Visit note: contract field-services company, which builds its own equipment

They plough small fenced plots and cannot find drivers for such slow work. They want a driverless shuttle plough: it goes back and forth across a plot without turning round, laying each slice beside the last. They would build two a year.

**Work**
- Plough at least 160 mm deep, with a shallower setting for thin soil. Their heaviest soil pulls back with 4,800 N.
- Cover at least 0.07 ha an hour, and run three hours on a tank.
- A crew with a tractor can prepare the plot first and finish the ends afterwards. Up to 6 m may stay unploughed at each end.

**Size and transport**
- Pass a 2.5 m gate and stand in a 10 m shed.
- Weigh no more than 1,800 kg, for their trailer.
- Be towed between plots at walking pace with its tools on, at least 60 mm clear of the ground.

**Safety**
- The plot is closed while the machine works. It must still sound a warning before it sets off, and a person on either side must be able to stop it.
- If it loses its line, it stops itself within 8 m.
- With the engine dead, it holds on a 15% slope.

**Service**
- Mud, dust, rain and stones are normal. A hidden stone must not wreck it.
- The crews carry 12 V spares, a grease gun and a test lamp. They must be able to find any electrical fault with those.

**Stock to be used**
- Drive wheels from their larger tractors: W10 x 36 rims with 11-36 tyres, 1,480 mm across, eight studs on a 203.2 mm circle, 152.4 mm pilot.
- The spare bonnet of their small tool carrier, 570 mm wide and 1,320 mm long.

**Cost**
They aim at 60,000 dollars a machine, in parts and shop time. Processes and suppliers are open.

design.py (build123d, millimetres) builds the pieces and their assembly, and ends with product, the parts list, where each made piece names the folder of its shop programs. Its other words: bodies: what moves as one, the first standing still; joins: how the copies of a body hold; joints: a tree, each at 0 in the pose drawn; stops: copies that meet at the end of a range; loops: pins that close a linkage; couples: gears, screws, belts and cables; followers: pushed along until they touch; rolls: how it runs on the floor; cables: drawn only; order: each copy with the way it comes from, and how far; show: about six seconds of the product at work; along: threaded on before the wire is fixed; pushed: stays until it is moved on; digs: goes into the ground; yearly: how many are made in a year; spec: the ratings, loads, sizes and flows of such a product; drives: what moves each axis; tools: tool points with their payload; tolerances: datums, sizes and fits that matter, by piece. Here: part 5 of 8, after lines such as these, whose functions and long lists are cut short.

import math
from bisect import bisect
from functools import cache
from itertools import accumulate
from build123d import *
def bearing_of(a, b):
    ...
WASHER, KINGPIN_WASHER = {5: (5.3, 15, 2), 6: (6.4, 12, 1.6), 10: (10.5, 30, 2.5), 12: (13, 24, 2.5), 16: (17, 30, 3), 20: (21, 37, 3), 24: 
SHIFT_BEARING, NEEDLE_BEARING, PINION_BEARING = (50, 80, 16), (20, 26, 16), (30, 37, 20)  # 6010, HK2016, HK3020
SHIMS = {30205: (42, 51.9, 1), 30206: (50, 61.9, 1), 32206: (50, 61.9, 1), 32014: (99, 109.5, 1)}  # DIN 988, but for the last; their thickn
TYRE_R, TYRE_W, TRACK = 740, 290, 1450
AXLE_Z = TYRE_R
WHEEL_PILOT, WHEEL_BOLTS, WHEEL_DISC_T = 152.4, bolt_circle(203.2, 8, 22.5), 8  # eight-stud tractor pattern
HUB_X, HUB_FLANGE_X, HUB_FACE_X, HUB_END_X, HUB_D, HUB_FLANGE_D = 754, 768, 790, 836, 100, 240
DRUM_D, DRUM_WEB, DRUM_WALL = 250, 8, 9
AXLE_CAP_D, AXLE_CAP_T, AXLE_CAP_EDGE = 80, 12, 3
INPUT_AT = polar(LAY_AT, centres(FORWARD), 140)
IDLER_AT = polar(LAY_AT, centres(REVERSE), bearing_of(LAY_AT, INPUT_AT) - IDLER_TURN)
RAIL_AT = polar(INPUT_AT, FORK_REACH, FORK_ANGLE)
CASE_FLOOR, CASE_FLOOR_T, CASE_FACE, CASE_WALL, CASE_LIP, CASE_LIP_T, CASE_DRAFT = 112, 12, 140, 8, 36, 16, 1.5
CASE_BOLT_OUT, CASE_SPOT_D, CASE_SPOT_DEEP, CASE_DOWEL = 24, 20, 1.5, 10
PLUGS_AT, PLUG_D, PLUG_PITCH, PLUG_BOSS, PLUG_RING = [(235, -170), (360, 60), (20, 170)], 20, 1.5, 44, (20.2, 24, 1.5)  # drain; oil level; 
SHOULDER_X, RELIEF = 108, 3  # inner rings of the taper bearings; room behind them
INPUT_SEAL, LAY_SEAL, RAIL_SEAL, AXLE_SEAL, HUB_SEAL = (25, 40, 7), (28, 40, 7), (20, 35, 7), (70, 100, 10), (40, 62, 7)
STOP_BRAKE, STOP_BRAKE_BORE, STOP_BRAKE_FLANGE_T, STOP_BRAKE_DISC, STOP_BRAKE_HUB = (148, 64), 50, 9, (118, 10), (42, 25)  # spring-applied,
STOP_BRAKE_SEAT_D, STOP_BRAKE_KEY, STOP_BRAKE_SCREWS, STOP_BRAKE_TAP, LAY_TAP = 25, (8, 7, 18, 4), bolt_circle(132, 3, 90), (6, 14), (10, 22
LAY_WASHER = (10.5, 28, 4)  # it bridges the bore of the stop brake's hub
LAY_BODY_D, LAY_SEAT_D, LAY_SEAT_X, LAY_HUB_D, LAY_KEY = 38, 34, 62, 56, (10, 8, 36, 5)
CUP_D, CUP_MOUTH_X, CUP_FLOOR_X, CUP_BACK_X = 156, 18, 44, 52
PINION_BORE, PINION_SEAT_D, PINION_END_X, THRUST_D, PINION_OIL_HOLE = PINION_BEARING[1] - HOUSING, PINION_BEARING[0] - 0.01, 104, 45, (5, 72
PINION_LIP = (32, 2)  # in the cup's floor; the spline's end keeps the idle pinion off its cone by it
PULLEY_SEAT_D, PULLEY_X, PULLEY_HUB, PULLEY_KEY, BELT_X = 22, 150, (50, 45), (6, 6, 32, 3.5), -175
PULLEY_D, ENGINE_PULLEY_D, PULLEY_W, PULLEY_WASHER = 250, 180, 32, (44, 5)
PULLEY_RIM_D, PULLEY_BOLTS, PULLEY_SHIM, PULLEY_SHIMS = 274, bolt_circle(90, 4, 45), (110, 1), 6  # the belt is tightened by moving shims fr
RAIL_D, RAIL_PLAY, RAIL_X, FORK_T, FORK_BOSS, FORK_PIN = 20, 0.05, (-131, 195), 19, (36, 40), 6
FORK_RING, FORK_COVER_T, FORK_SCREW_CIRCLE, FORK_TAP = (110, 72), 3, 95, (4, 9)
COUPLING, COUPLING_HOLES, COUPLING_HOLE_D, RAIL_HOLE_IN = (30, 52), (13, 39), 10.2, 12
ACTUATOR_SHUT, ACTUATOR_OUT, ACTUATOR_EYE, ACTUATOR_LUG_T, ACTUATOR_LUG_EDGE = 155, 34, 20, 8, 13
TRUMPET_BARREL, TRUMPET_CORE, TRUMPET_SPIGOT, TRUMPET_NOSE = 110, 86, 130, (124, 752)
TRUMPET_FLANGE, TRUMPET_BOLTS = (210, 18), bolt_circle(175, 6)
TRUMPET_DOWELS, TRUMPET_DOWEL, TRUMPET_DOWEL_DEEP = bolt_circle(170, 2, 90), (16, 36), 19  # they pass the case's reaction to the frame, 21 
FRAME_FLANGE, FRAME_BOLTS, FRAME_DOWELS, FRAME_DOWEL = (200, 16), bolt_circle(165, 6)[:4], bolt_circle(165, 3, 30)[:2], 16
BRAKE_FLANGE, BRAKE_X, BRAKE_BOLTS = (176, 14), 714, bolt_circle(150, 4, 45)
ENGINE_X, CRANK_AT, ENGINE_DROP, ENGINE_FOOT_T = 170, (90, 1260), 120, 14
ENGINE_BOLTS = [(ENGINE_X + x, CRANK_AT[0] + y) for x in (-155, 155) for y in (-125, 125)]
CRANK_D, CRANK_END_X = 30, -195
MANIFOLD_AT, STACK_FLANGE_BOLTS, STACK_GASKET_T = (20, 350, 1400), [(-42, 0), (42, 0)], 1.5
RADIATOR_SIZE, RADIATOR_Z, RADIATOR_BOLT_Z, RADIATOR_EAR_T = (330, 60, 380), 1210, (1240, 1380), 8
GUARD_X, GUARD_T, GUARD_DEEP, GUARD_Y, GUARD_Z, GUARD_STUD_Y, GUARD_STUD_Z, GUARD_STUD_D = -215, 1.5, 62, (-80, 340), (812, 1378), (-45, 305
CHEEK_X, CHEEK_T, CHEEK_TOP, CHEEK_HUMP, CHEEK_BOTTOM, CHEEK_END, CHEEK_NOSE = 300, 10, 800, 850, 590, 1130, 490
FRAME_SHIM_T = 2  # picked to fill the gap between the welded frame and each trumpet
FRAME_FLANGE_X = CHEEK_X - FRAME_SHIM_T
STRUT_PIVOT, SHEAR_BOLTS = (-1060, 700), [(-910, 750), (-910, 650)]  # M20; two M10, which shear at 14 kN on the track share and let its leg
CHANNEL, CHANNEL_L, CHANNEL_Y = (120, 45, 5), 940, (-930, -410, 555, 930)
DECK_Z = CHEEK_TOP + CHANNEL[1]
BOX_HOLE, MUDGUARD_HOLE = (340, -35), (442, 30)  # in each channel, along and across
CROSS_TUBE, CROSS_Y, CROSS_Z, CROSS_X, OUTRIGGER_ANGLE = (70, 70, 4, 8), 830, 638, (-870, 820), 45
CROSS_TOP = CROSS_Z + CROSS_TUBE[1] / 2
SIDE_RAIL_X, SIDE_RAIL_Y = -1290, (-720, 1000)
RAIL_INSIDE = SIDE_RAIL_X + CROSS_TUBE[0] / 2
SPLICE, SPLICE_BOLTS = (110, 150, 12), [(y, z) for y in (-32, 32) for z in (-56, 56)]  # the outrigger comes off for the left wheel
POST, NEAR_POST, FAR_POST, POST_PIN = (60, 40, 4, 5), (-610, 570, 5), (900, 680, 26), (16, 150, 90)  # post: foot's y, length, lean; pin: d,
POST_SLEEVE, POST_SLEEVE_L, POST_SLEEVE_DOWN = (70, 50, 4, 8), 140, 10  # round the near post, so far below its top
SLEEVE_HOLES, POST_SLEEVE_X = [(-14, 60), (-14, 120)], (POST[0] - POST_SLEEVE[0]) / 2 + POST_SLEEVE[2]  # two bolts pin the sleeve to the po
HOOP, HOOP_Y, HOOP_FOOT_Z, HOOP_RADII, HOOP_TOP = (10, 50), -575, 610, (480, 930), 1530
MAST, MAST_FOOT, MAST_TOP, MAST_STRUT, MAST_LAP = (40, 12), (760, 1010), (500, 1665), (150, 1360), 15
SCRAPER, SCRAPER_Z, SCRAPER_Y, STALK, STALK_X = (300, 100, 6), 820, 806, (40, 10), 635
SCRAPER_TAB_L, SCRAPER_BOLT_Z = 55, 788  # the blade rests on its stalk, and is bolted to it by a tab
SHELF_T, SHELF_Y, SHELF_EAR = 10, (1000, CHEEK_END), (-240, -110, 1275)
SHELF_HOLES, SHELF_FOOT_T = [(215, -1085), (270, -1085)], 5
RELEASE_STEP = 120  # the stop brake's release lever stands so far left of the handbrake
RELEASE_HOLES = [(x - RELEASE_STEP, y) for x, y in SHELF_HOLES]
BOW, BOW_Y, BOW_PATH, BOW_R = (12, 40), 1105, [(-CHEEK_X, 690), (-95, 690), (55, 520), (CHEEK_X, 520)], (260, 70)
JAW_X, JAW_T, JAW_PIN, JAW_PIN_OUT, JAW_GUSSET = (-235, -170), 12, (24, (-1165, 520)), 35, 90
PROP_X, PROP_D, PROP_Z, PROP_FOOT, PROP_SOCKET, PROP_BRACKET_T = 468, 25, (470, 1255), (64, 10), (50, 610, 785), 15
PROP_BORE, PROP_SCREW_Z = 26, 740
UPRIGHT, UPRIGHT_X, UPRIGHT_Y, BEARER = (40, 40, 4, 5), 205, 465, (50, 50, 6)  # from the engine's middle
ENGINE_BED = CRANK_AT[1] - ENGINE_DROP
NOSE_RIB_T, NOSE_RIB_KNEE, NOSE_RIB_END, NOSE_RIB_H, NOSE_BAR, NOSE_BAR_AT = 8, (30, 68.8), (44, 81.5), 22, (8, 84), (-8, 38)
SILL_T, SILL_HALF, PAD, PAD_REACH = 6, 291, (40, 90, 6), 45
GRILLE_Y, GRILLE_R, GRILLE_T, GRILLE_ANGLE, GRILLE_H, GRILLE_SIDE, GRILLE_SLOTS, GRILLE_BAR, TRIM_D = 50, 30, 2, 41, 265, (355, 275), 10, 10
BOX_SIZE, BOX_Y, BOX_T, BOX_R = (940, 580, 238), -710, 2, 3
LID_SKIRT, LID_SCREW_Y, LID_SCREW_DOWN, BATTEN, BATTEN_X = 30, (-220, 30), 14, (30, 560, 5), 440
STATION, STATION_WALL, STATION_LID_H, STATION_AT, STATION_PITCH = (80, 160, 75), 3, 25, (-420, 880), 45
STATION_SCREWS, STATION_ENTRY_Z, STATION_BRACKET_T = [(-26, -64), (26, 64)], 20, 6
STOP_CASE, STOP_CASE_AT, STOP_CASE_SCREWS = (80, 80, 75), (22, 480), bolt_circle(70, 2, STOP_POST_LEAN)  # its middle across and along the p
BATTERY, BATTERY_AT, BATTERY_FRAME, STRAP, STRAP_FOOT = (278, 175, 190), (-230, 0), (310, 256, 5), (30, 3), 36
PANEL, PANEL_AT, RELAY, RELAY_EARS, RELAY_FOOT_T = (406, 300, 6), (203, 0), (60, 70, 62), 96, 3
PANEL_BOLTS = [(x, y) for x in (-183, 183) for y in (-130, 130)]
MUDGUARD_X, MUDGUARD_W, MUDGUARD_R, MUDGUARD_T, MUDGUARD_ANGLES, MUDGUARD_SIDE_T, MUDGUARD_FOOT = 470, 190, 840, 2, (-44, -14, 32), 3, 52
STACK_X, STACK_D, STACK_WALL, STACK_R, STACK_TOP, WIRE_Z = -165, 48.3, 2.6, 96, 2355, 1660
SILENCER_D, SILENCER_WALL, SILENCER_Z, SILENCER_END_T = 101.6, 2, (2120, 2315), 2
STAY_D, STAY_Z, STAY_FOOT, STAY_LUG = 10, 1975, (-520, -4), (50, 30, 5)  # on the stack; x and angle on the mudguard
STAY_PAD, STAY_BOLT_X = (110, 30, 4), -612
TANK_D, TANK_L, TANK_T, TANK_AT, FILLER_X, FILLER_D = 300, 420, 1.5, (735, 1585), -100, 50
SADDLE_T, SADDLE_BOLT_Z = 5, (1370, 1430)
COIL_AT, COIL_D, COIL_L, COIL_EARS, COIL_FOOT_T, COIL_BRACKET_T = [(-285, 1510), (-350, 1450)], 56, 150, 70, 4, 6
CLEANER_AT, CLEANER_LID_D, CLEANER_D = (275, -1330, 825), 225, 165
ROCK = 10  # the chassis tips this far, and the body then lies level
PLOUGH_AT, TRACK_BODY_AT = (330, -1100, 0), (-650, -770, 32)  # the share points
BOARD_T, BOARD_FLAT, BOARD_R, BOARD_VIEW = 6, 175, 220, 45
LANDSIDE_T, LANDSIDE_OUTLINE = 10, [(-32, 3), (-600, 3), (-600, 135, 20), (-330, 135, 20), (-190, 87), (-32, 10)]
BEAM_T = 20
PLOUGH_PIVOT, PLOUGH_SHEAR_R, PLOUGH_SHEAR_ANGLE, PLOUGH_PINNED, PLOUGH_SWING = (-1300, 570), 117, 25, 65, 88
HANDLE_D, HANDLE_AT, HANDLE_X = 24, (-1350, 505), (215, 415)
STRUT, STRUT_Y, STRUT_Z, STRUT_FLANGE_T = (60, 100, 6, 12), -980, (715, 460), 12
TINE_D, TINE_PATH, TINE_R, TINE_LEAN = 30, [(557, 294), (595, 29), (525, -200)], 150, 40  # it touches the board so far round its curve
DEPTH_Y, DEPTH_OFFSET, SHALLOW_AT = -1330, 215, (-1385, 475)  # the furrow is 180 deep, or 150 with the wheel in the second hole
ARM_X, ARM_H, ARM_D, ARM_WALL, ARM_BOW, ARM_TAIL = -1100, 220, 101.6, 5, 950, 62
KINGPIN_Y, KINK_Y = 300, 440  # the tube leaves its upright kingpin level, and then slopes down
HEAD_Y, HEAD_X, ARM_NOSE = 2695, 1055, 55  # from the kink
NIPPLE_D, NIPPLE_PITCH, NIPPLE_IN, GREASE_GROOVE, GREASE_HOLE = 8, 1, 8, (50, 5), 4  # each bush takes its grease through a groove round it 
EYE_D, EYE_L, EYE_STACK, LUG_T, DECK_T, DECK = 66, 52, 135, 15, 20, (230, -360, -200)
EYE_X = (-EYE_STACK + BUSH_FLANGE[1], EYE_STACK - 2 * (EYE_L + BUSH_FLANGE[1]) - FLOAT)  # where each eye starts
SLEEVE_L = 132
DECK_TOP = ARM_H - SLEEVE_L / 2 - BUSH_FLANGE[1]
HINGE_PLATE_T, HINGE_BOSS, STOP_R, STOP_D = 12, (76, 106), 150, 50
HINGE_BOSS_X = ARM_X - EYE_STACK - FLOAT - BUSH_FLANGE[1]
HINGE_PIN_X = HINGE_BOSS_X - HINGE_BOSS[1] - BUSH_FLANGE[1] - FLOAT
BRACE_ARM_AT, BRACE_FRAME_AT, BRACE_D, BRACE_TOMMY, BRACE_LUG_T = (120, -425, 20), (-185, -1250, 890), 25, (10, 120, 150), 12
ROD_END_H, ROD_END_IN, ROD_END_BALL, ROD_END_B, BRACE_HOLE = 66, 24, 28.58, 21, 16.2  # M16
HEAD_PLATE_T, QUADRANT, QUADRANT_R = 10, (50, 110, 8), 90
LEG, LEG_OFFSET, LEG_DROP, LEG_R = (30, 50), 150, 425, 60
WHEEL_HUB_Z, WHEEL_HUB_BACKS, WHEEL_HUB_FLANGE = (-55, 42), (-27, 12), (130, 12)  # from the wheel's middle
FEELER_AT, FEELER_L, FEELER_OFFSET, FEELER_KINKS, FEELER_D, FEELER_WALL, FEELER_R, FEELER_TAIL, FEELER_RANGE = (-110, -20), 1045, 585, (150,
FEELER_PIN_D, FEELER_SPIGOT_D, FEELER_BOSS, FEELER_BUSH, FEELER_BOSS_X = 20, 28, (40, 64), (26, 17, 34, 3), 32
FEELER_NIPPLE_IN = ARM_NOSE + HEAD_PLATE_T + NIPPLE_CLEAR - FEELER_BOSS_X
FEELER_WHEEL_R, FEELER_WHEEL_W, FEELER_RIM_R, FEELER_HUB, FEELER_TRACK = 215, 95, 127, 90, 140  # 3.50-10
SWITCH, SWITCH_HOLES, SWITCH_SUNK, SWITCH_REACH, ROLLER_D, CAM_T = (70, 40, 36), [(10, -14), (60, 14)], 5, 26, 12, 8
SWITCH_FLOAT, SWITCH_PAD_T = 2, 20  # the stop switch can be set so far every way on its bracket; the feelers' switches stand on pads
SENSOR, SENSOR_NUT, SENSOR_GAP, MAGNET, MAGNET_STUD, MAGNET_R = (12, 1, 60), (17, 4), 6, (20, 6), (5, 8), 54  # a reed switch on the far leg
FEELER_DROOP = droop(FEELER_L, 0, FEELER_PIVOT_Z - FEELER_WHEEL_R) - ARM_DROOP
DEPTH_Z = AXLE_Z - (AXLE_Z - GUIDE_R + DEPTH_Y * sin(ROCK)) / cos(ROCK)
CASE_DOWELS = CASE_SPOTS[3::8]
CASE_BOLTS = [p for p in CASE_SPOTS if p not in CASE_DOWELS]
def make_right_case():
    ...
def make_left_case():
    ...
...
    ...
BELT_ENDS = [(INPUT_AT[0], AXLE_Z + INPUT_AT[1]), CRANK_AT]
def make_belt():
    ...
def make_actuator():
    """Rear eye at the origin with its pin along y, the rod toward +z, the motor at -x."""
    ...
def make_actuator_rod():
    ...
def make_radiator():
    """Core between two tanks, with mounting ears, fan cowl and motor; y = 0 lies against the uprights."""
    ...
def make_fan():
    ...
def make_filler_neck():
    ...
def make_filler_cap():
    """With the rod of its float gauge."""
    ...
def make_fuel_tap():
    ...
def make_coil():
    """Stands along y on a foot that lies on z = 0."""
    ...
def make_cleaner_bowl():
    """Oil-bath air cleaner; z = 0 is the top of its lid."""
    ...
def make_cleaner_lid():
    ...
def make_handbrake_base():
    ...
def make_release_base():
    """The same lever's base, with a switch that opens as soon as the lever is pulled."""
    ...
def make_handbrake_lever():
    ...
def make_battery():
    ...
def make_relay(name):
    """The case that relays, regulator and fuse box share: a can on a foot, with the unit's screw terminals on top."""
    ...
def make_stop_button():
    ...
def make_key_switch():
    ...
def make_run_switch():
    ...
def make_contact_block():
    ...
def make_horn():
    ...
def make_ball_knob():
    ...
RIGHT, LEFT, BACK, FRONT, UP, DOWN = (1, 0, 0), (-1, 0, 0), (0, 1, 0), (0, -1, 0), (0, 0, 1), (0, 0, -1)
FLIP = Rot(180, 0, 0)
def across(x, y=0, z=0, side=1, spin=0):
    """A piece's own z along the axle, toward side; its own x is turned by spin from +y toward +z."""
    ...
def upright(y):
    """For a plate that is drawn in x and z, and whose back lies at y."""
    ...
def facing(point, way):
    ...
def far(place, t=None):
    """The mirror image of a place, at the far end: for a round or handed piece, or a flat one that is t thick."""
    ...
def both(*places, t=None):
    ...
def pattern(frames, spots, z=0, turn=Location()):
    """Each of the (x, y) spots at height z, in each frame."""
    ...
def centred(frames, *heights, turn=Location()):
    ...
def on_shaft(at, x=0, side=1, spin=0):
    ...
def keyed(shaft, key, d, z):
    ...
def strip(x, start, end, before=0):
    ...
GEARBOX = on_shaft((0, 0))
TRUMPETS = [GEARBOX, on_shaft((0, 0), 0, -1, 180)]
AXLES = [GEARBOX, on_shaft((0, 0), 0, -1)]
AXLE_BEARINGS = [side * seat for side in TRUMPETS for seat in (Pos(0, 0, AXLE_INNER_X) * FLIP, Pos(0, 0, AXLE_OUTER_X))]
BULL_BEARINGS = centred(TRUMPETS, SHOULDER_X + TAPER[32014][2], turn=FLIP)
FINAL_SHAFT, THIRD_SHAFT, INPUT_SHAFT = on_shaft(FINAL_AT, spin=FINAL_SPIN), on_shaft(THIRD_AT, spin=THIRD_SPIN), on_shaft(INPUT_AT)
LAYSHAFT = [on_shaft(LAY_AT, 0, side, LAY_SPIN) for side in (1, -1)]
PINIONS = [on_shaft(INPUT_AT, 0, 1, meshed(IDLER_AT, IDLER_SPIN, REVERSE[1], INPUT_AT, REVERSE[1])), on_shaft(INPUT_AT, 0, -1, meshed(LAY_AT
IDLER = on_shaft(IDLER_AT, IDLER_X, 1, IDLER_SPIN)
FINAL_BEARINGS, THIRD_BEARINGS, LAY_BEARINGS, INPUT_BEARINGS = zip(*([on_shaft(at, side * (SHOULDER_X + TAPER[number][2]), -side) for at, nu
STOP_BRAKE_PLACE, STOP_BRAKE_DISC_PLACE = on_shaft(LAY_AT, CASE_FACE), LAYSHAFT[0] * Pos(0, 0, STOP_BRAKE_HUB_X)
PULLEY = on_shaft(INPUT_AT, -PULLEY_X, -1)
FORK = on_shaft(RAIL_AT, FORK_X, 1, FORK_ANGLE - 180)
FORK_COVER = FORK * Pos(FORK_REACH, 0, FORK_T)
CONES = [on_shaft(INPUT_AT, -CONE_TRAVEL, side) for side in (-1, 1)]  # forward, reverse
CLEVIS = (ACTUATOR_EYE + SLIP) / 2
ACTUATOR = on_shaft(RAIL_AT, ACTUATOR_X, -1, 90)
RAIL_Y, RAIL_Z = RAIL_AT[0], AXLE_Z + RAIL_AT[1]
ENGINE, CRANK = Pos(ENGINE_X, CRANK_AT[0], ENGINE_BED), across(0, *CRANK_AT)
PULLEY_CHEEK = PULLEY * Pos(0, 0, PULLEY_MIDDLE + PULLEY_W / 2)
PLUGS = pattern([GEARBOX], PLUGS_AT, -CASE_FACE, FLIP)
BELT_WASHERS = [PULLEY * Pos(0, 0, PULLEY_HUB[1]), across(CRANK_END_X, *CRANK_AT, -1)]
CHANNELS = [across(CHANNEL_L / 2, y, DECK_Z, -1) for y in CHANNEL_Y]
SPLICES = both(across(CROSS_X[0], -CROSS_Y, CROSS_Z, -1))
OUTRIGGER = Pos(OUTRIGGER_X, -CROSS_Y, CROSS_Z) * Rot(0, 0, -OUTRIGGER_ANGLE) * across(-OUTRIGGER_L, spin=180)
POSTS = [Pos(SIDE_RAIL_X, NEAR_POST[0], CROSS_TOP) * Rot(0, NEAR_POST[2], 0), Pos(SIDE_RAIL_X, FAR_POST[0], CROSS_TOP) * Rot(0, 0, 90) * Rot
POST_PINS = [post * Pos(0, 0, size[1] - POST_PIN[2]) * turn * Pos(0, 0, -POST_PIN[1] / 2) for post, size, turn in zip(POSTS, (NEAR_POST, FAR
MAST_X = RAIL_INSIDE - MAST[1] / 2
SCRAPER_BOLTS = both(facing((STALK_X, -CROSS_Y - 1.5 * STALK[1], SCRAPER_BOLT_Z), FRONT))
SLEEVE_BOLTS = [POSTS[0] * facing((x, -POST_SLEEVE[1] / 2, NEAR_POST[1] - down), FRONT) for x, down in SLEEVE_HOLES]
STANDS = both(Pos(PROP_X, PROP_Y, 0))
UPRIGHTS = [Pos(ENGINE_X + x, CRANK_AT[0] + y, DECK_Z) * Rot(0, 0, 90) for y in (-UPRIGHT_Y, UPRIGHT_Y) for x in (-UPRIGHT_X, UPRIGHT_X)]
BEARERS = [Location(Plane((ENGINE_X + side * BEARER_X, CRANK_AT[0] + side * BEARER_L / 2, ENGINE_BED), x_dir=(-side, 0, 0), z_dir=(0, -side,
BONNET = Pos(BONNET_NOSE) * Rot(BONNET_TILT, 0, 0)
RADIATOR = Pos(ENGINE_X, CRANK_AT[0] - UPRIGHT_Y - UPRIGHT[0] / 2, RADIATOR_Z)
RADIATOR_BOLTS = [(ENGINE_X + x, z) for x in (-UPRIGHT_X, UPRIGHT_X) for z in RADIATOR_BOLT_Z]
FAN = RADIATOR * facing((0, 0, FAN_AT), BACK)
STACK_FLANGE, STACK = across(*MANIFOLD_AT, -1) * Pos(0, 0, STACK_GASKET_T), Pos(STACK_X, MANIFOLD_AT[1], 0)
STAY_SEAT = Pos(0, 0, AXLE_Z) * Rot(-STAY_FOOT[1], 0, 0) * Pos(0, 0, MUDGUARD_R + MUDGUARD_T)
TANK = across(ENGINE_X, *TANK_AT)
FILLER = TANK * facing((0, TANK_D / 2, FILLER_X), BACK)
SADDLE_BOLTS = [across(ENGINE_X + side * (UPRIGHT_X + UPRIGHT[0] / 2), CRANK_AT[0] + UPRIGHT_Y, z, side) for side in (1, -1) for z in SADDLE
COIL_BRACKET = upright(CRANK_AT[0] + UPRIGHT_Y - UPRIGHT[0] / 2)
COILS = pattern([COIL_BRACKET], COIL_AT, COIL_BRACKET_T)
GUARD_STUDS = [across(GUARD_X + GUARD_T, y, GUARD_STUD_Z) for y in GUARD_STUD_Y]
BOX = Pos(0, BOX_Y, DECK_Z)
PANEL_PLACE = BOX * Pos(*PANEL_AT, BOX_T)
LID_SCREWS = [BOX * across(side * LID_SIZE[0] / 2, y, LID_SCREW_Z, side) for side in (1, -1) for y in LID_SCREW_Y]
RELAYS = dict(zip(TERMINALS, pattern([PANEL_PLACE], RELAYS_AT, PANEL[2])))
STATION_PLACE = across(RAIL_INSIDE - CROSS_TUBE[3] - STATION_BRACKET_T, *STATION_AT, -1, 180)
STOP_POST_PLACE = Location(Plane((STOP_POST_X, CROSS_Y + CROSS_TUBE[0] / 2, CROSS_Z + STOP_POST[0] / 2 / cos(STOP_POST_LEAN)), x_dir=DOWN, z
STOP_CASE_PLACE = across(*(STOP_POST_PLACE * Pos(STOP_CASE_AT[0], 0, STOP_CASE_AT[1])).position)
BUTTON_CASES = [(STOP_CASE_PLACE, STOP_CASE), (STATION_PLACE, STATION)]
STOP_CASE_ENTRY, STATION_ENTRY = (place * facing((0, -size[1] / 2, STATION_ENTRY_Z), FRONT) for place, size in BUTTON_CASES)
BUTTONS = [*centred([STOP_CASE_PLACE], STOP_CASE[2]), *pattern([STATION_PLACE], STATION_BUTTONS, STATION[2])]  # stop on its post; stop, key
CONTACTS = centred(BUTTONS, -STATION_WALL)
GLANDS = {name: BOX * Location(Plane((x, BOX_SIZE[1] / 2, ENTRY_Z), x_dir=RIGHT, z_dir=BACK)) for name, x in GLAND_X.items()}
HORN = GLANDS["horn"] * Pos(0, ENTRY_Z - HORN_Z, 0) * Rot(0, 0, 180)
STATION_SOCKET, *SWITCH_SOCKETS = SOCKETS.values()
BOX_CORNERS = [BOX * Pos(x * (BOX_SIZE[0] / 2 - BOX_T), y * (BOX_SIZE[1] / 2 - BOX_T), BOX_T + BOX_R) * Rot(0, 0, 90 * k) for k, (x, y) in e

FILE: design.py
MUDGUARD_BOLTS = [(side * MUDGUARD_HOLE[0], y) for side in (1, -1) for y in MUDGUARD_BOLT_Y]
MUDGUARD_STUDS = [across(MUDGUARD_STUD_X, y, z) for y, z in MUDGUARD_STUDS_AT]
HANDBRAKE = Pos((SHELF_HOLES[0][0] + SHELF_HOLES[1][0]) / 2, -SHELF_HOLES[0][1], CHEEK_TOP)
RELEASE = Pos(-RELEASE_STEP, 0, 0) * HANDBRAKE

# The near end comes first, then the far one; at each end the working body comes before the one behind the wheel.
BODIES = [Pos(point) * Rot(-ROCK, 0, 0) for point in (PLOUGH_AT, TRACK_BODY_AT)]
SLOPES = both(*(body * Location(SLOPE) for body in BODIES))
LANDSIDES = [body * across(-LANDSIDE_T) for body in BODIES]
FROG_SIDES, LEG_BACKS = ([body * across(x) for body in BODIES] for x in (FROG_SIDE_X, LEG_BACK))
WINGS = both(*(slope * WING for slope in SLOPES[:2]))
PLOUGH_SEAT, STRUT_SEAT = across(CHEEK_X + BEAM_T), across(STRUT_X)  # under the bolts' heads
PLOUGH_BACK, STRUT_BACK = across(CHEEK_X - BEAM_T), across(-CHEEK_X)  # and under their nuts
TINE = SLOPES[1] * Pos(0, BOARD_FLAT, BOARD_R) * Rot(TINE_LEAN, 0, 0) * Pos(0, 0, -BOARD_R - TINE_D / 2)
KNUCKLE = Pos(ARM_X, 0, AXLE_Z)
KNUCKLES = [KNUCKLE, KNUCKLE * Rot(0, 0, 180)]
KINGPINS = pattern(KNUCKLES, [(0, -KINGPIN_Y)], DECK_TOP)
ROOTS = pattern(KNUCKLES, [(0, -KINGPIN_Y)], ARM_H)
HINGE, HINGE_BOSS_PLACE = across(HINGE_PIN_X, 0, AXLE_Z), across(HINGE_BOSS_X - HINGE_BOSS[1], 0, AXLE_Z)
EYES = [k * p for k in KNUCKLES for p in (across(EYE_X[0], side=-1, spin=-90), across(EYE_X[1] + EYE_L, spin=-90))]
SLEEVES = [root * Rot(0, 0, spin) for root, spin in zip(ROOTS, (180, 0))]  # their nipples face outward
ROOT_BUSHES = [sleeve * turn * Pos(0, 0, SLEEVE_L / 2) for sleeve in SLEEVES for turn in (Location(), FLIP)]
HINGE_BUSHES = [HINGE_BOSS_PLACE * FLIP, HINGE_BOSS_PLACE * Pos(0, 0, HINGE_BOSS[1]), *EYES, *ROOT_BUSHES]
ARM_CAPS = both(KNUCKLE * upright(ARM_TAIL - KINGPIN_Y + ARM_CAP_T) * Pos(0, ARM_H, 0))
HEAD = ARM * Pos(HEAD_X, -HEAD_Y, 0)
HEADS, HEAD_FACE = both(HEAD), ARM_NOSE + HEAD_PLATE_T
FEELER = HEAD * Pos(0, *FEELER_AT) * Rot(FEELER_DROOP, 0, 0)
FEELER_PIVOTS = both(HEAD * across(0, *FEELER_AT))
FEELER_BOSSES = centred(FEELER_PIVOTS, FEELER_BOSS_X, turn=Rot(0, 0, 180))
NIPPLES = [HINGE_BOSS_PLACE * facing((-HINGE_BOSS[0] / 2, 0, HINGE_BOSS[1] / 2), LEFT), *(p * facing((EYE_D / 2, 0, -NIPPLE_IN), RIGHT) for p in EYES + ROOT_BUSHES),
           *(p * facing((FEELER_BOSS[0] / 2, 0, FEELER_NIPPLE_IN), RIGHT) for p in FEELER_BOSSES)]
FEELER_STUBS = both(FEELER * across(FEELER_OFFSET, -FEELER_L))
FEELER_WHEELS = centred(FEELER_STUBS, FEELER_TRACK)
SWITCHES = [*both(HEAD * across(HEAD_FACE + SWITCH_PAD_T, *FEELER_SWITCH_AT), t=SWITCH[2]), KNUCKLE * across(STOP_SWITCH_X, STOP_SWITCH_Y, 0, -1, 180)]
QUADRANTS = centred(HEADS, LEG_TOP + LEG[0] / 2)
GUIDES, DEPTHS = both(HEAD * across(0, 0, -LEG_DROP, -1)), both(across(SHANK_X + DEPTH_OFFSET, DEPTH_Y, DEPTH_Z))
HUBS = [*GUIDES, *DEPTHS]
SENSOR_PLACE = HEADS[1] * across(0, 0, MAGNET_R - LEG_DROP)
SENSOR_X = WHEEL_HUB_FLANGE[1] + MAGNET[1] + SENSOR_GAP
HUB_BEARINGS = [hub * seat for hub in HUBS for seat in (Pos(0, 0, WHEEL_HUB_BACKS[0]) * FLIP, Pos(0, 0, WHEEL_HUB_BACKS[1]))]
STUB_TAILS = [*centred(GUIDES, -LEG_OFFSET - LEG[0], turn=FLIP), *centred(DEPTHS, -DEPTH_OFFSET - BEAM_T, turn=FLIP)]
BRACE_SIDE = Plane(BRACE_FRAMES[0]).z_dir
ROD_ENDS = both(*(Location(Plane(end, x_dir=BRACE_SIDE.cross(way), z_dir=way)) for end, way in zip(BRACE_ENDS, (-BRACE_WAY, BRACE_WAY))))
BRACE = ROD_ENDS[1] * Pos(0, 0, ROD_END_IN - ROD_END_H - BRACE_L)
BRACE_BOLTS = both(BRACE_FRAMES[0] * FLIP, BRACE_FRAMES[1])  # each lug lies toward -z

if __name__ == "__main__":
    assembly = Compound(children=[
        GEARBOX * make_right_case(),  # Right case-1
        GEARBOX * make_left_case(),  # Left case-1
        *[p * make_dowel(CASE_DOWEL, 28) for p in pattern([GEARBOX], CASE_DOWELS, -14)],  # Case dowel
        *[p * make_cap_screw(10, 30) for p in pattern([GEARBOX], CASE_BOLTS, CASE_SPOT_DEEP - CASE_LIP_T, FLIP)],  # Case screw
        *[p * make_washer(*PLUG_RING) for p in PLUGS],  # Plug ring
        *[p * make_plug() for p in centred(PLUGS[:2], PLUG_RING[2])],  # Oil plug
        PLUGS[2] * Pos(0, 0, PLUG_RING[2]) * make_plug(),  # Breather plug-1
        *[p * make_trumpet() for p in TRUMPETS],  # Trumpet
        *[p * make_bolt(12, 40) for p in pattern(TRUMPETS, TRUMPET_BOLTS, CASE_FACE + TRUMPET_FLANGE[1])],  # Trumpet bolt
        *[p * make_dowel(*TRUMPET_DOWEL) for p in pattern(TRUMPETS, TRUMPET_DOWELS, CASE_FACE - TRUMPET_DOWEL[1] / 2)],  # Trumpet dowel
        *[p * make_outer_ring(30211) for p in AXLE_BEARINGS],  # Axle bearing cup
        *[p * make_inner_ring(30211) for p in AXLE_BEARINGS],  # Axle bearing cone
        *[p * make_seal(AXLE_SEAL) for p in centred(TRUMPETS, TRUMPET_NOSE[1], turn=FLIP)],  # Axle seal
        *[p * make_half_shaft() for p in AXLES],  # Half shaft
        *[p * make_axle_nut() for p in centred(AXLES, AXLE_RING_X[0], turn=FLIP)],  # Axle nut
        GEARBOX * make_final_wheel(),  # Final gear-1
        *[p * make_outer_ring(32014) for p in BULL_BEARINGS],  # Gear bearing cup
        *[p * make_inner_ring(32014) for p in BULL_BEARINGS],  # Gear bearing cone
        *[p * FLIP * make_washer(*SHIMS[32014]) for p in BULL_BEARINGS],  # Gear bearing shim
        FINAL_SHAFT * make_final_shaft(),  # Final shaft-1
        FINAL_SHAFT * make_third_wheel(),  # Third gear-1
        FINAL_BEARINGS[0] * make_outer_ring(30208),  # Final bearing cup-1
        FINAL_BEARINGS[0] * make_inner_ring(30208),  # Final bearing cone-1
        FINAL_BEARINGS[1] * make_outer_ring(32206),  # Tail bearing cup-1
        FINAL_BEARINGS[1] * make_inner_ring(32206),  # Tail bearing cone-1
        FINAL_BEARINGS[1] * FLIP * make_washer(*SHIMS[32206]),  # Final bearing shim-1
        THIRD_SHAFT * make_third_shaft(),  # Third shaft-1
        THIRD_SHAFT * make_second_wheel(),  # Second gear-1
        THIRD_SHAFT * Pos(0, 0, -SHOULDER_X) * make_shaft_spacer(),  # Shaft spacer-1
        LAYSHAFT[0] * make_layshaft(),  # Layshaft-1
        *[keyed(p, LAY_KEY, LAY_SEAT_D, LAY_KEY_X) * make_key(LAY_KEY) for p in LAYSHAFT],  # Layshaft key
        LAYSHAFT[0] * make_reverse_wheel(),  # Reverse gear-1
        LAYSHAFT[1] * make_forward_wheel(),  # Forward gear-1
        *[p * make_outer_ring(30206) for p in THIRD_BEARINGS + LAY_BEARINGS],  # Shaft bearing cup
        *[p * make_inner_ring(30206) for p in THIRD_BEARINGS + LAY_BEARINGS],  # Shaft bearing cone
        *[p[1] * FLIP * make_washer(*SHIMS[30206]) for p in (THIRD_BEARINGS, LAY_BEARINGS)],  # Shaft bearing shim
        STOP_BRAKE_PLACE * FLIP * make_seal(LAY_SEAL),  # Layshaft seal-1
        keyed(LAYSHAFT[0], STOP_BRAKE_KEY, STOP_BRAKE_SEAT_D, STOP_BRAKE_KEY_X) * make_key(STOP_BRAKE_KEY),  # Stop brake key-1
        STOP_BRAKE_PLACE * make_stop_brake(),  # Stop brake-1
        STOP_BRAKE_DISC_PLACE * make_stop_brake_disc(),  # Stop brake disc-1
        *[p * make_cap_screw(6, 75) for p in pattern([STOP_BRAKE_PLACE], STOP_BRAKE_SCREWS, STOP_BRAKE[1])],  # Stop brake screw
        STOP_BRAKE_DISC_PLACE * Pos(0, 0, STOP_BRAKE_HUB[1]) * make_washer(*LAY_WASHER),  # Layshaft washer-1
        STOP_BRAKE_DISC_PLACE * Pos(0, 0, STOP_BRAKE_HUB[1] + LAY_WASHER[2]) * make_bolt(10, 20),  # Layshaft bolt-1
        on_shaft(IDLER_AT) * make_idler_pin(),  # Idler pin-1
        IDLER * make_idler(),  # Idler-1
        *[p * make_needle_bearing(NEEDLE_BEARING) for p in centred([IDLER], 1, IDLER_L - NEEDLE_BEARING[2] - 1)],  # Idler bearing
        INPUT_SHAFT * make_input_shaft(),  # Input shaft-1
        *[p * make_clutch_cone() for p in CONES],  # Clutch cone
        CONES[1] * make_shift_inner(),  # Shift bearing inner ring-1
        CONES[1] * make_shift_outer(),  # Shift bearing outer ring-1
        PINIONS[0] * make_reverse_pinion(),  # Reverse pinion-1
        PINIONS[1] * make_forward_pinion(),  # Forward pinion-1

        *[p * make_needle_bearing(PINION_BEARING) for p in centred(PINIONS, CUP_FLOOR_X + PINION_LIP[1] + 1, PINION_END_X - PINION_BEARING[2] - 1)],  # Pinion bearing
        *[p * make_thrust_washer() for p in centred(PINIONS, THRUST_X)],  # Thrust washer
        *[p * make_outer_ring(30205) for p in INPUT_BEARINGS],  # Input bearing outer ring
        *[p * make_inner_ring(30205) for p in INPUT_BEARINGS],  # Input bearing inner ring
        INPUT_BEARINGS[1] * FLIP * make_washer(*SHIMS[30205]),  # Input bearing shim-1
        on_shaft(INPUT_AT, -CASE_FACE) * make_seal(INPUT_SEAL),  # Input seal-1
        keyed(INPUT_SHAFT, PULLEY_KEY, PULLEY_SEAT_D, PULLEY_KEY_X) * make_key(PULLEY_KEY),  # Pulley key-1
        PULLEY * make_pulley(),  # Pulley-1
        *[PULLEY * Pos(0, 0, PULLEY_MIDDLE - PULLEY_GAP / 2 + k * PULLEY_SHIM[1]) * make_pulley_shim() for k in range(PULLEY_SHIMS)],  # Pulley shim
        PULLEY_CHEEK * FLIP * make_pulley_cheek(),  # Pulley cheek-1
        *[p * make_bolt(8, 30) for p in pattern([PULLEY_CHEEK], PULLEY_BOLTS)],  # Pulley cheek bolt
        *[p * make_pulley_washer() for p in BELT_WASHERS],  # Pulley washer
        *[p * make_bolt(8, 20) for p in centred(BELT_WASHERS, PULLEY_WASHER[1])],  # Pulley bolt
        on_shaft(RAIL_AT) * make_shift_rail(),  # Shift rail-1
        FORK * make_shift_fork(),  # Shift fork-1
        FORK_COVER * make_fork_cover(),  # Fork cover-1
        *[p * make_countersunk_screw(4, 10) for p in pattern([FORK_COVER], FORK_SCREWS, FORK_COVER_T)],  # Fork screw
        FORK * facing((0, FORK_BOSS[0] / 2, FORK_PIN_Z), FRONT) * make_dowel(FORK_PIN, FORK_BOSS[0]),  # Fork pin-1
        on_shaft(RAIL_AT, CASE_FACE, -1) * make_seal(RAIL_SEAL),  # Rail seal-1
        on_shaft(RAIL_AT, COUPLING_X) * make_shift_coupling(),  # Shift coupling-1
        *[facing((COUPLING_X + x, RAIL_Y - COUPLING[0] / 2, RAIL_Z), FRONT) * make_bolt(10, 45) for x in COUPLING_HOLES],  # Coupling bolt
        *[facing((COUPLING_X + x, RAIL_Y + COUPLING[0] / 2, RAIL_Z), BACK) * make_nut(10, nylon=True) for x in COUPLING_HOLES],  # Coupling nut
        ACTUATOR * make_actuator(),  # Shift actuator-1
        ACTUATOR * Pos(0, 0, ACTUATOR_SHUT + ACTUATOR_OUT) * make_actuator_rod(),  # Shift actuator rod-1
        facing((ACTUATOR_X, RAIL_Y - CLEVIS - ACTUATOR_LUG_T, RAIL_Z), FRONT) * make_bolt(10, 50),  # Actuator bolt-1
        facing((ACTUATOR_X, RAIL_Y + CLEVIS + ACTUATOR_LUG_T, RAIL_Z), BACK) * make_nut(10, nylon=True),  # Actuator nut-1
        *[p * make_brake_plate() for p in centred(AXLES, BRAKE_X)],  # Brake plate
        *[p * make_bolt(10, 16) for p in pattern(AXLES, BRAKE_BOLTS, BRAKE_X + BACK_PLATE_T)],  # Brake bolt
        *[p * make_drive_hub() for p in AXLES],  # Drive hub
        *[p * make_axle_cap() for p in centred(AXLES, HUB_END_X)],  # Axle cap
        *[p * make_bolt(16, 40) for p in centred(AXLES, HUB_END_X + AXLE_CAP_T)],  # Axle cap bolt
        *[p * make_brake_drum() for p in AXLES],  # Brake drum
        *[p * make_drive_wheel() for p in centred(AXLES, TRACK / 2)],  # Drive wheel
        AXLES[0] * Pos(0, 0, TRACK / 2) * make_right_tyre(),  # Right tyre-1
        AXLES[1] * Pos(0, 0, TRACK / 2) * make_left_tyre(),  # Left tyre-1
        *[p * make_bolt(16, 35) for p in pattern(AXLES, WHEEL_BOLTS, HUB_FACE_X + DRUM_WEB + WHEEL_DISC_T)],  # Drive wheel bolt
        *[across(x) * make_cheek() for x in (CHEEK_X, -CHEEK_X - CHEEK_T)],  # Cheek
        *[p * make_frame_shim() for p in centred(TRUMPETS, FRAME_FLANGE_X)],  # Frame shim
        *[p * make_bolt(12, 30) for p in pattern(TRUMPETS, FRAME_BOLTS, CHEEK_X + CHEEK_T)],  # Frame bolt
        *[p * make_dowel(FRAME_DOWEL, FRAME_FLANGE[1] + FRAME_SHIM_T + CHEEK_T) for p in pattern(TRUMPETS, FRAME_DOWELS, FRAME_FLANGE_X - FRAME_FLANGE[1])],  # Frame dowel
        *[p * make_channel() for p in CHANNELS],  # Channel
        *[p * make_cross_tube() for p in both(across(CROSS_X[0], -CROSS_Y, CROSS_Z))],  # Cross tube
        *[p * make_splice_plate() for p in centred(SPLICES, 0, SPLICE[2])],  # Splice plate
        *[p * make_bolt(12, 45) for p in pattern(SPLICES, SPLICE_BOLTS, 0, FLIP)],  # Splice bolt
        *[p * make_nut(12, nylon=True) for p in pattern(SPLICES, SPLICE_BOLTS, 2 * SPLICE[2])],  # Splice nut
        *[p * make_scraper_stalk() for p in both(Pos(STALK_X, -CROSS_Y, CROSS_TOP))],  # Scraper stalk
        *[p * make_scraper() for p in both(Pos(TRACK / 2, -SCRAPER_Y, SCRAPER_Z))],  # Scraper
        *[p * make_scraper_tab() for p in both(Pos(STALK_X, -CROSS_Y - STALK[1], SCRAPER_Z - SCRAPER_TAB_L))],  # Scraper tab
        *[p * make_bolt(10, 35) for p in SCRAPER_BOLTS],  # Scraper bolt
        *[p * make_nut(10, nylon=True) for p in centred(SCRAPER_BOLTS, -2 * STALK[1], turn=FLIP)],  # Scraper nut
        *[p * make_shelf() for p in both(Pos(0, 0, CHEEK_TOP - SHELF_T), t=SHELF_T)],  # Shelf
        *[p * make_nose_bow() for p in both(upright(-BOW_Y), t=0)],  # Nose bow
        *[p * make_tow_jaw() for p in both(*(across(x) for x in JAW_X), t=JAW_T)],  # Tow jaw
        *[p * make_tow_pin() for p in both(across(JAW_X[0] - JAW_PIN_OUT, *JAW_PIN[1]))],  # Tow pin
        *[p * make_frame_lug() for p in both(BRACE_FRAMES[1] * Pos(0, 0, -BRACE_BACK - BRACE_LUG_T), t=BRACE_LUG_T)],  # Frame lug
        *[p * make_prop_bracket() for p in both(upright(CHANNEL_Y[0] - CHANNEL[0] / 2), t=PROP_BRACKET_T)],  # Stand bracket
        *[p * make_prop_socket() for p in centred(STANDS, PROP_SOCKET[1])],  # Stand socket
        *[p * make_prop() for p in centred(STANDS, PROP_Z[0] + PROP_FOOT[1])],  # Parking stand
        *[p * make_prop_foot() for p in centred(STANDS, PROP_Z[0])],  # Stand foot
        *[p * make_washer(*WASHER[10]) for p in centred(STANDS, PROP_Z[1])],  # Stand washer
        *[p * make_ball_knob() for p in centred(STANDS, PROP_Z[1] + WASHER[10][2])],  # Stand knob
        *[p * across(PROP_D / 2 + 25, 0, PROP_SCREW_Z) * make_bolt(10, 25) for p in STANDS],  # Stand screw
        *[p * across(PROP_SOCKET[0] / 2, 0, PROP_SCREW_Z) * make_nut(10, 5) for p in STANDS],  # Stand lock nut
        *[p * make_front_upright() for p in UPRIGHTS[:2]],  # Front upright
        *[p * make_rear_upright() for p in UPRIGHTS[2:]],  # Rear upright
        *[BONNET * Pos(x, y, -SILL_T - PAD[2]) * Rot(0, 0, turn) * make_sill_pad() for y, turn in zip(PAD_Y, (0, 180)) for x in (-UPRIGHT_X, UPRIGHT_X)],  # Sill pad
        BEARERS[0] * make_bearer(),  # Right bearer-1
        BEARERS[1] * make_guard_bearer(),  # Left bearer-1
        *[upright(RAIL_Y + y) * make_actuator_lug() for y in (CLEVIS + ACTUATOR_LUG_T, -CLEVIS)],  # Actuator lug
        COIL_BRACKET * make_coil_bracket(),  # Coil bracket-1
        *[p * make_outrigger() for p in both(OUTRIGGER)],  # Outrigger
        Location(Plane((SIDE_RAIL_X, SIDE_RAIL_Y[0], CROSS_Z), x_dir=RIGHT, z_dir=BACK)) * make_side_rail(),  # Side rail-1
        POSTS[0] * make_near_post(),  # Near post-1
        POSTS[1] * make_far_post(),  # Far post-1
        POSTS[0] * Pos(POST_SLEEVE_X, 0, NEAR_POST[1] - POST_SLEEVE_DOWN - POST_SLEEVE_L) * make_post_sleeve(),  # Post sleeve-1
        *[p * make_post_pin() for p in POST_PINS],  # Post pin
        *[p * make_bolt(10, 65) for p in SLEEVE_BOLTS],  # Sleeve bolt
        *[p * make_nut(10, nylon=True) for p in centred(SLEEVE_BOLTS, -POST_SLEEVE[1], turn=FLIP)],  # Sleeve nut
        across(RAIL_INSIDE + HOOP[1] / 2) * make_hoop(),  # Hoop-1
        strip(MAST_X, MAST_FOOT, MAST_TOP) * make_mast(),  # Mast-1
        strip(MAST_X - MAST[1], MAST_JOINT, MAST_STRUT, MAST_LAP) * make_mast_strut(),  # Mast strut-1
        across(SIDE_RAIL_X) * make_cable_standard(),  # Cable standard-1
        across(SIDE_RAIL_X) * facing(standard_path() @ 1, standard_path() % 1) * make_standard_cap(),  # Standard cap-1
        *[across(x, 0, AXLE_Z) * make_hinge_plate() for x in (RAIL_INSIDE - CROSS_TUBE[0] - HINGE_PLATE_T, RAIL_INSIDE)],  # Hinge plate
        HINGE_BOSS_PLACE * Rot(0, 0, 180) * make_hinge_boss(),  # Hinge boss-1
        *[p * make_nipple() for p in NIPPLES],  # Grease nipple
        across(STOP_BAR_X[0], 0, AXLE_Z + STOP_R) * make_stop_bar(),  # Stop bar-1
        ENGINE * make_engine(),  # Engine-1
        CRANK * make_crankshaft(),  # Crankshaft-1
        keyed(CRANK, CRANK_KEY, CRANK_D, CRANK_KEY_X) * make_key(CRANK_KEY),  # Crank key-1
        CRANK * make_clutch(),  # Centrifugal clutch-1
        across(BELT_X, *BELT_ENDS[0], 1, bearing_of(*BELT_ENDS)) * make_belt(),  # Belt-1
        *[Pos(x, y, ENGINE_BED + ENGINE_FOOT_T) * make_bolt(12, 35) for x, y in ENGINE_BOLTS],  # Engine bolt
        *[Pos(x, y, ENGINE_BED - BEARER[2]) * FLIP * make_nut(12, nylon=True) for x, y in ENGINE_BOLTS],  # Engine nut
        *[p * make_guard_stud() for p in GUARD_STUDS],  # Guard stud
        across(GUARD_X) * make_belt_guard(),  # Belt guard-1
        *[p * make_bolt(8, 16) for p in centred(GUARD_STUDS, GUARD_STUD_L + BEARER[2]) + centred(GUARD_STUDS, -GUARD_T, turn=FLIP)],  # Guard bolt
        RADIATOR * make_radiator(),  # Radiator-1
        FAN * make_fan(),  # Fan-1
        *[p * make_bolt(8, 60) for p in pattern([upright(RADIATOR.position.Y)], RADIATOR_BOLTS, RADIATOR_EAR_T)],  # Radiator bolt
        *[p * make_nut(8, nylon=True) for p in pattern([upright(RADIATOR.position.Y)], RADIATOR_BOLTS, -UPRIGHT[0], FLIP)],  # Radiator nut
        STACK_FLANGE * FLIP * make_stack_gasket(),  # Stack gasket-1
        STACK_FLANGE * make_stack_flange(),  # Stack flange-1
        *[p * make_bolt(8, 20) for p in pattern([STACK_FLANGE], STACK_FLANGE_BOLTS, STACK_FLANGE_T)],  # Stack bolt
        upright(MANIFOLD_AT[1]) * make_stack(),  # Stack-1
        STACK * Pos(0, 0, SILENCER_Z[0] + SILENCER_END_T) * make_silencer(),  # Silencer-1
        *[p * make_silencer_end() for p in centred([STACK], SILENCER_Z[0], SILENCER_Z[1] - SILENCER_END_T)],  # Silencer end
        STACK * Pos(0, 0, STACK_TOP - TAIL_PIPE_L) * make_tail_pipe(),  # Tail pipe-1
        STACK * upright(STAY_LUG[2] / 2) * Pos(-STACK_D / 2, STAY_Z, 0) * make_stay_lug(),  # Stay lug-1
        Location() * make_stack_stay(),  # Stack stay-1
        STAY_SEAT * make_stay_pad(),  # Stay pad-1
        STAY_SEAT * Pos(STAY_BOLT_X, 0, STAY_PAD[2]) * make_bolt(8, 20),  # Stay bolt-1
        STAY_SEAT * Pos(STAY_BOLT_X, 0, -MUDGUARD_T - 0.03) * FLIP * make_nut(8, nylon=True),  # Stay nut-1
        TANK * make_tank_shell(),  # Tank shell-1
        *[p * make_tank_end() for p in centred([TANK], TANK_L / 2, -TANK_L / 2 - TANK_T)],  # Tank end
        *[across(x) * make_tank_saddle() for x in (ENGINE_X + BEARER_X - SADDLE_T, ENGINE_X - BEARER_X)],  # Tank saddle
        FILLER * make_filler_neck(),  # Filler neck-1
        FILLER * make_filler_cap(),  # Filler cap-1
        TANK * facing((0, -TANK_D / 2, 0), FRONT) * make_fuel_tap(),  # Fuel tap-1
        *[p * make_bolt(8, 55) for p in SADDLE_BOLTS],  # Saddle bolt
        *[p * make_nut(8, nylon=True) for p in centred(SADDLE_BOLTS, -UPRIGHT[0] - SADDLE_T, turn=FLIP)],  # Saddle nut
        *[p * make_coil() for p in COILS],  # Ignition coil
        *[p * make_bolt(6, 10) for p in pattern(COILS, [(0, -COIL_EARS / 2), (0, COIL_EARS / 2)], COIL_FOOT_T)],  # Coil bolt
        Pos(CLEANER_AT) * make_cleaner_bowl(),  # Air cleaner-1
        Pos(CLEANER_AT) * make_cleaner_lid(),  # Air cleaner lid-1
        HANDBRAKE * make_handbrake_base(),  # Handbrake base-1
        HANDBRAKE * make_handbrake_lever(),  # Handbrake lever-1
        *[p * make_bolt(10, 16) for p in both(*pattern([Location()], SHELF_HOLES, CHEEK_TOP + SHELF_FOOT_T))],  # Shelf bolt
        RELEASE * make_release_base(),  # Release base-1
        RELEASE * make_handbrake_lever(),  # Release lever-1
        *[far(p) * make_bolt(10, 16) for p in pattern([Location()], RELEASE_HOLES, CHEEK_TOP + SHELF_FOOT_T)],  # Release bolt
        BONNET * make_bonnet(),  # Bonnet-1
        BONNET * across(-NOSE_RIB_T / 2) * make_nose_rib(),  # Nose rib-1
        BONNET * across(-NOSE_BAR[1] / 2, *NOSE_BAR_AT) * make_nose_bar(),  # Nose bar-1
        BONNET * Pos(0, 0, -SILL_T) * make_sill(),  # Sill-1
        BONNET * Pos(0, 0, -SILL_T) * make_grille(),  # Grille-1
        BONNET * Pos(0, 0, -SILL_T - TRIM_D / 2) * make_upper_trim(),  # Upper trim-1
        BONNET * Pos(0, 0, -SILL_T - GRILLE_H + TRIM_D / 2) * make_lower_trim(),  # Lower trim-1
        *[p * make_bolt(6, 12) for p in pattern([BONNET], SILL_BOLTS, -SILL_T - PAD[2], FLIP)],  # Sill bolt
        across(MUDGUARD_X + MUDGUARD_SIDE_T) * make_right_mudguard_side(),  # Right mudguard side-1
        across(-MUDGUARD_X - MUDGUARD_SIDE_T) * make_left_mudguard_side(),  # Left mudguard side-1
        across(MUDGUARD_X) * make_right_mudguard(),  # Right mudguard-1
        across(-MUDGUARD_X) * make_left_mudguard(),  # Left mudguard-1
        *[across(x) * make_mudguard_skirt() for x in (MUDGUARD_X + MUDGUARD_W - MUDGUARD_T, -MUDGUARD_X - MUDGUARD_W)],  # Mudguard skirt
        *[Pos(x, y, DECK_Z + MUDGUARD_SIDE_T) * make_bolt(10, 25) for x, y in MUDGUARD_BOLTS],  # Mudguard bolt
        *[Pos(x, y, DECK_Z - CHANNEL[2]) * FLIP * make_nut(10, nylon=True) for x, y in MUDGUARD_BOLTS],  # Mudguard nut
        *[p * make_mudguard_stud() for p in MUDGUARD_STUDS],  # Mudguard stud
        *[p * make_bolt(10, 20) for p in centred(MUDGUARD_STUDS, MUDGUARD_STUD_L + MUDGUARD_SIDE_T)],  # Mudguard stud bolt
        BOX * make_box(),  # Control box-1
        *[p * make_box_corner() for p in BOX_CORNERS],  # Box corner
        *[p * make_bolt(10, 25) for p in pattern([BOX], BOX_BOLTS, BOX_T)],  # Box bolt
        *[p * make_nut(10, nylon=True) for p in pattern([BOX], BOX_BOLTS, -CHANNEL[2], FLIP)],  # Box nut
        BOX * Pos(0, 0, LID_TOP) * FLIP * make_lid(),  # Box lid-1
        BOX * Pos(0, 0, LID_TOP - BOX_T) * FLIP * make_lid_seal(),  # Lid seal-1
        *[BOX * Location(Plane((side * BATTEN_X, -BATTEN[1] / 2, LID_TOP + BATTEN[2] / 2), x_dir=RIGHT, z_dir=BACK)) * make_batten() for side in (1, -1)],  # Lid batten
        *[p * make_lid_pad() for p in centred(LID_SCREWS, -BOX_T, turn=FLIP)],  # Lid pad
        *[p * make_tapping_screw() for p in LID_SCREWS],  # Lid screw
        *[p * make_gland(*LARGE_GLAND) for p in (*GLANDS.values(), STOP_CASE_ENTRY, STATION_ENTRY)],  # Cable gland

        *[p * make_entry_nut(22, 5) for p in centred(GLANDS.values(), -BOX_T, turn=FLIP) + centred([STOP_CASE_ENTRY, STATION_ENTRY], -STATION_WALL, turn=FLIP)],  # Gland nut
        *[p * make_lead_socket() for p in SWITCH_SOCKETS],  # Switch socket
        *[p * make_entry_nut(19, 3) for p in centred(SWITCH_SOCKETS, -BOX_T, turn=FLIP)],  # Switch socket nut
        *[p * make_lead_plug() for p in centred(SWITCH_SOCKETS, SOCKET_FLANGE[1])],  # Switch plug
        STATION_SOCKET * make_lead_socket(),  # Station socket-1
        STATION_SOCKET * Pos(0, 0, -BOX_T) * FLIP * make_entry_nut(19, 3),  # Station socket nut-1
        STATION_SOCKET * Pos(0, 0, SOCKET_FLANGE[1]) * make_lead_plug(),  # Station plug-1
        BOX * Pos(*BATTERY_AT, BOX_T) * make_battery(),  # Battery-1
        BOX * Pos(*BATTERY_AT, BOX_T) * make_battery_frame(),  # Battery frame-1
        BOX * Pos(*BATTERY_AT, BOX_T + BATTERY_FRAME[2]) * make_battery_strap(),  # Battery strap-1
        *[p * make_bolt(8, 20) for p in pattern([BOX], STRAP_BOLTS, BOX_T + BATTERY_FRAME[2] + STRAP[1])],  # Strap bolt
        *[p * make_nut(8, nylon=True) for p in pattern([BOX], STRAP_BOLTS, 0, FLIP)],  # Strap nut
        PANEL_PLACE * make_relay_panel(),  # Relay panel-1
        *[p * make_bolt(6, 8) for p in pattern([PANEL_PLACE], PANEL_BOLTS, -BOX_T, FLIP)],  # Panel bolt
        RELAYS["Fuse box"] * make_relay("Fuse box"),  # Fuse box-1
        RELAYS["Starter relay"] * make_relay("Starter relay"),  # Starter relay-1
        RELAYS["Voltage regulator"] * make_relay("Voltage regulator"),  # Voltage regulator-1
        RELAYS["Latching relay"] * make_relay("Latching relay"),  # Latching relay-1
        RELAYS["Reversing relay"] * make_relay("Reversing relay"),  # Reversing relay-1
        RELAYS["Dynamo relay"] * make_relay("Dynamo relay"),  # Dynamo relay-1
        RELAYS["Ignition relay"] * make_relay("Ignition relay"),  # Ignition relay-1
        RELAYS["Delay relay"] * make_relay("Delay relay"),  # Delay relay-1
        RELAYS["Run relay"] * make_relay("Run relay"),  # Run relay-1
        RELAYS["Drop relay"] * make_relay("Drop relay"),  # Drop relay-1
        RELAYS["Stall relay"] * make_relay("Stall relay"),  # Stall relay-1
        *[p * make_cap_screw(5, 8) for p in pattern([PANEL_PLACE], RELAY_SCREWS, PANEL[2] + RELAY_FOOT_T)],  # Relay screw
        HORN * make_horn(),  # Horn-1
        HORN * Pos(0, 0, -BOX_T) * FLIP * make_nut(8, nylon=True),  # Horn nut-1
        STATION_PLACE * Pos(0, 0, -STATION_BRACKET_T) * make_station_bracket(),  # Station bracket-1
        STATION_PLACE * make_station(),  # Control station-1
        STATION_PLACE * make_station_lid(),  # Station lid-1
        STOP_POST_PLACE * make_stop_post(),  # Stop post-1
        STOP_CASE_PLACE * make_stop_case(),  # Stop case-1
        STOP_CASE_PLACE * make_stop_case_lid(),  # Stop case lid-1
        *[p * make_cap_screw(5, 10) for p in pattern([STOP_CASE_PLACE], STOP_CASE_SCREWS, STATION_WALL) + pattern([STATION_PLACE], STATION_SCREWS, STATION_WALL)],  # Station screw
        *[p * make_cap_screw(4, 35) for place, size in BUTTON_CASES for p in pattern([place], pillars(size), size[2])],  # Station lid screw
        *[p * make_stop_button() for p in BUTTONS[:2]],  # Stop button
        *[p * make_contact_block() for p in CONTACTS[:2]],  # Stop button contacts
        BUTTONS[2] * make_key_switch(),  # Key switch-1
        CONTACTS[2] * make_contact_block(),  # Key switch contacts-1
        BUTTONS[3] * make_run_switch(),  # Run switch-1
        CONTACTS[3] * make_contact_block(),  # Run switch contacts-1
        *[p * make_beam() for p in both(PLOUGH_BACK, t=BEAM_T)],  # Plough beam
        *[p * make_plough_leg() for p in both(across(CHEEK_X), t=BEAM_T)],  # Plough leg
        *[p * make_beam_handle() for p in both(Pos(0, *HANDLE_AT), t=0)],  # Beam handle
        *[p * make_strut_flange() for p in both(across(STRUT_X), t=STRUT_FLANGE_T)],  # Strut flange
        *[p * make_strut() for p in both(Pos(SHANK_X, STRUT_Y, STRUT_Z[1]) * Rot(0, -STRUT_ANGLE, 0) * across(0, spin=90))],  # Strut
        *[p * make_shank() for p in both(across(SHANK_X - BEAM_T), t=BEAM_T)],  # Shank
        *[p * make_bolt(20, 70) for p in both(*pattern([PLOUGH_SEAT], [PLOUGH_PIVOT]))],  # Beam bolt
        *[p * make_bolt(20, 50) for p in both(*pattern([STRUT_SEAT], [STRUT_PIVOT], 0, FLIP))],  # Strut bolt
        *[p * make_nut(20, nylon=True) for p in both(*pattern([PLOUGH_BACK], [PLOUGH_PIVOT], 0, FLIP), *pattern([STRUT_BACK], [STRUT_PIVOT]))],  # Beam nut
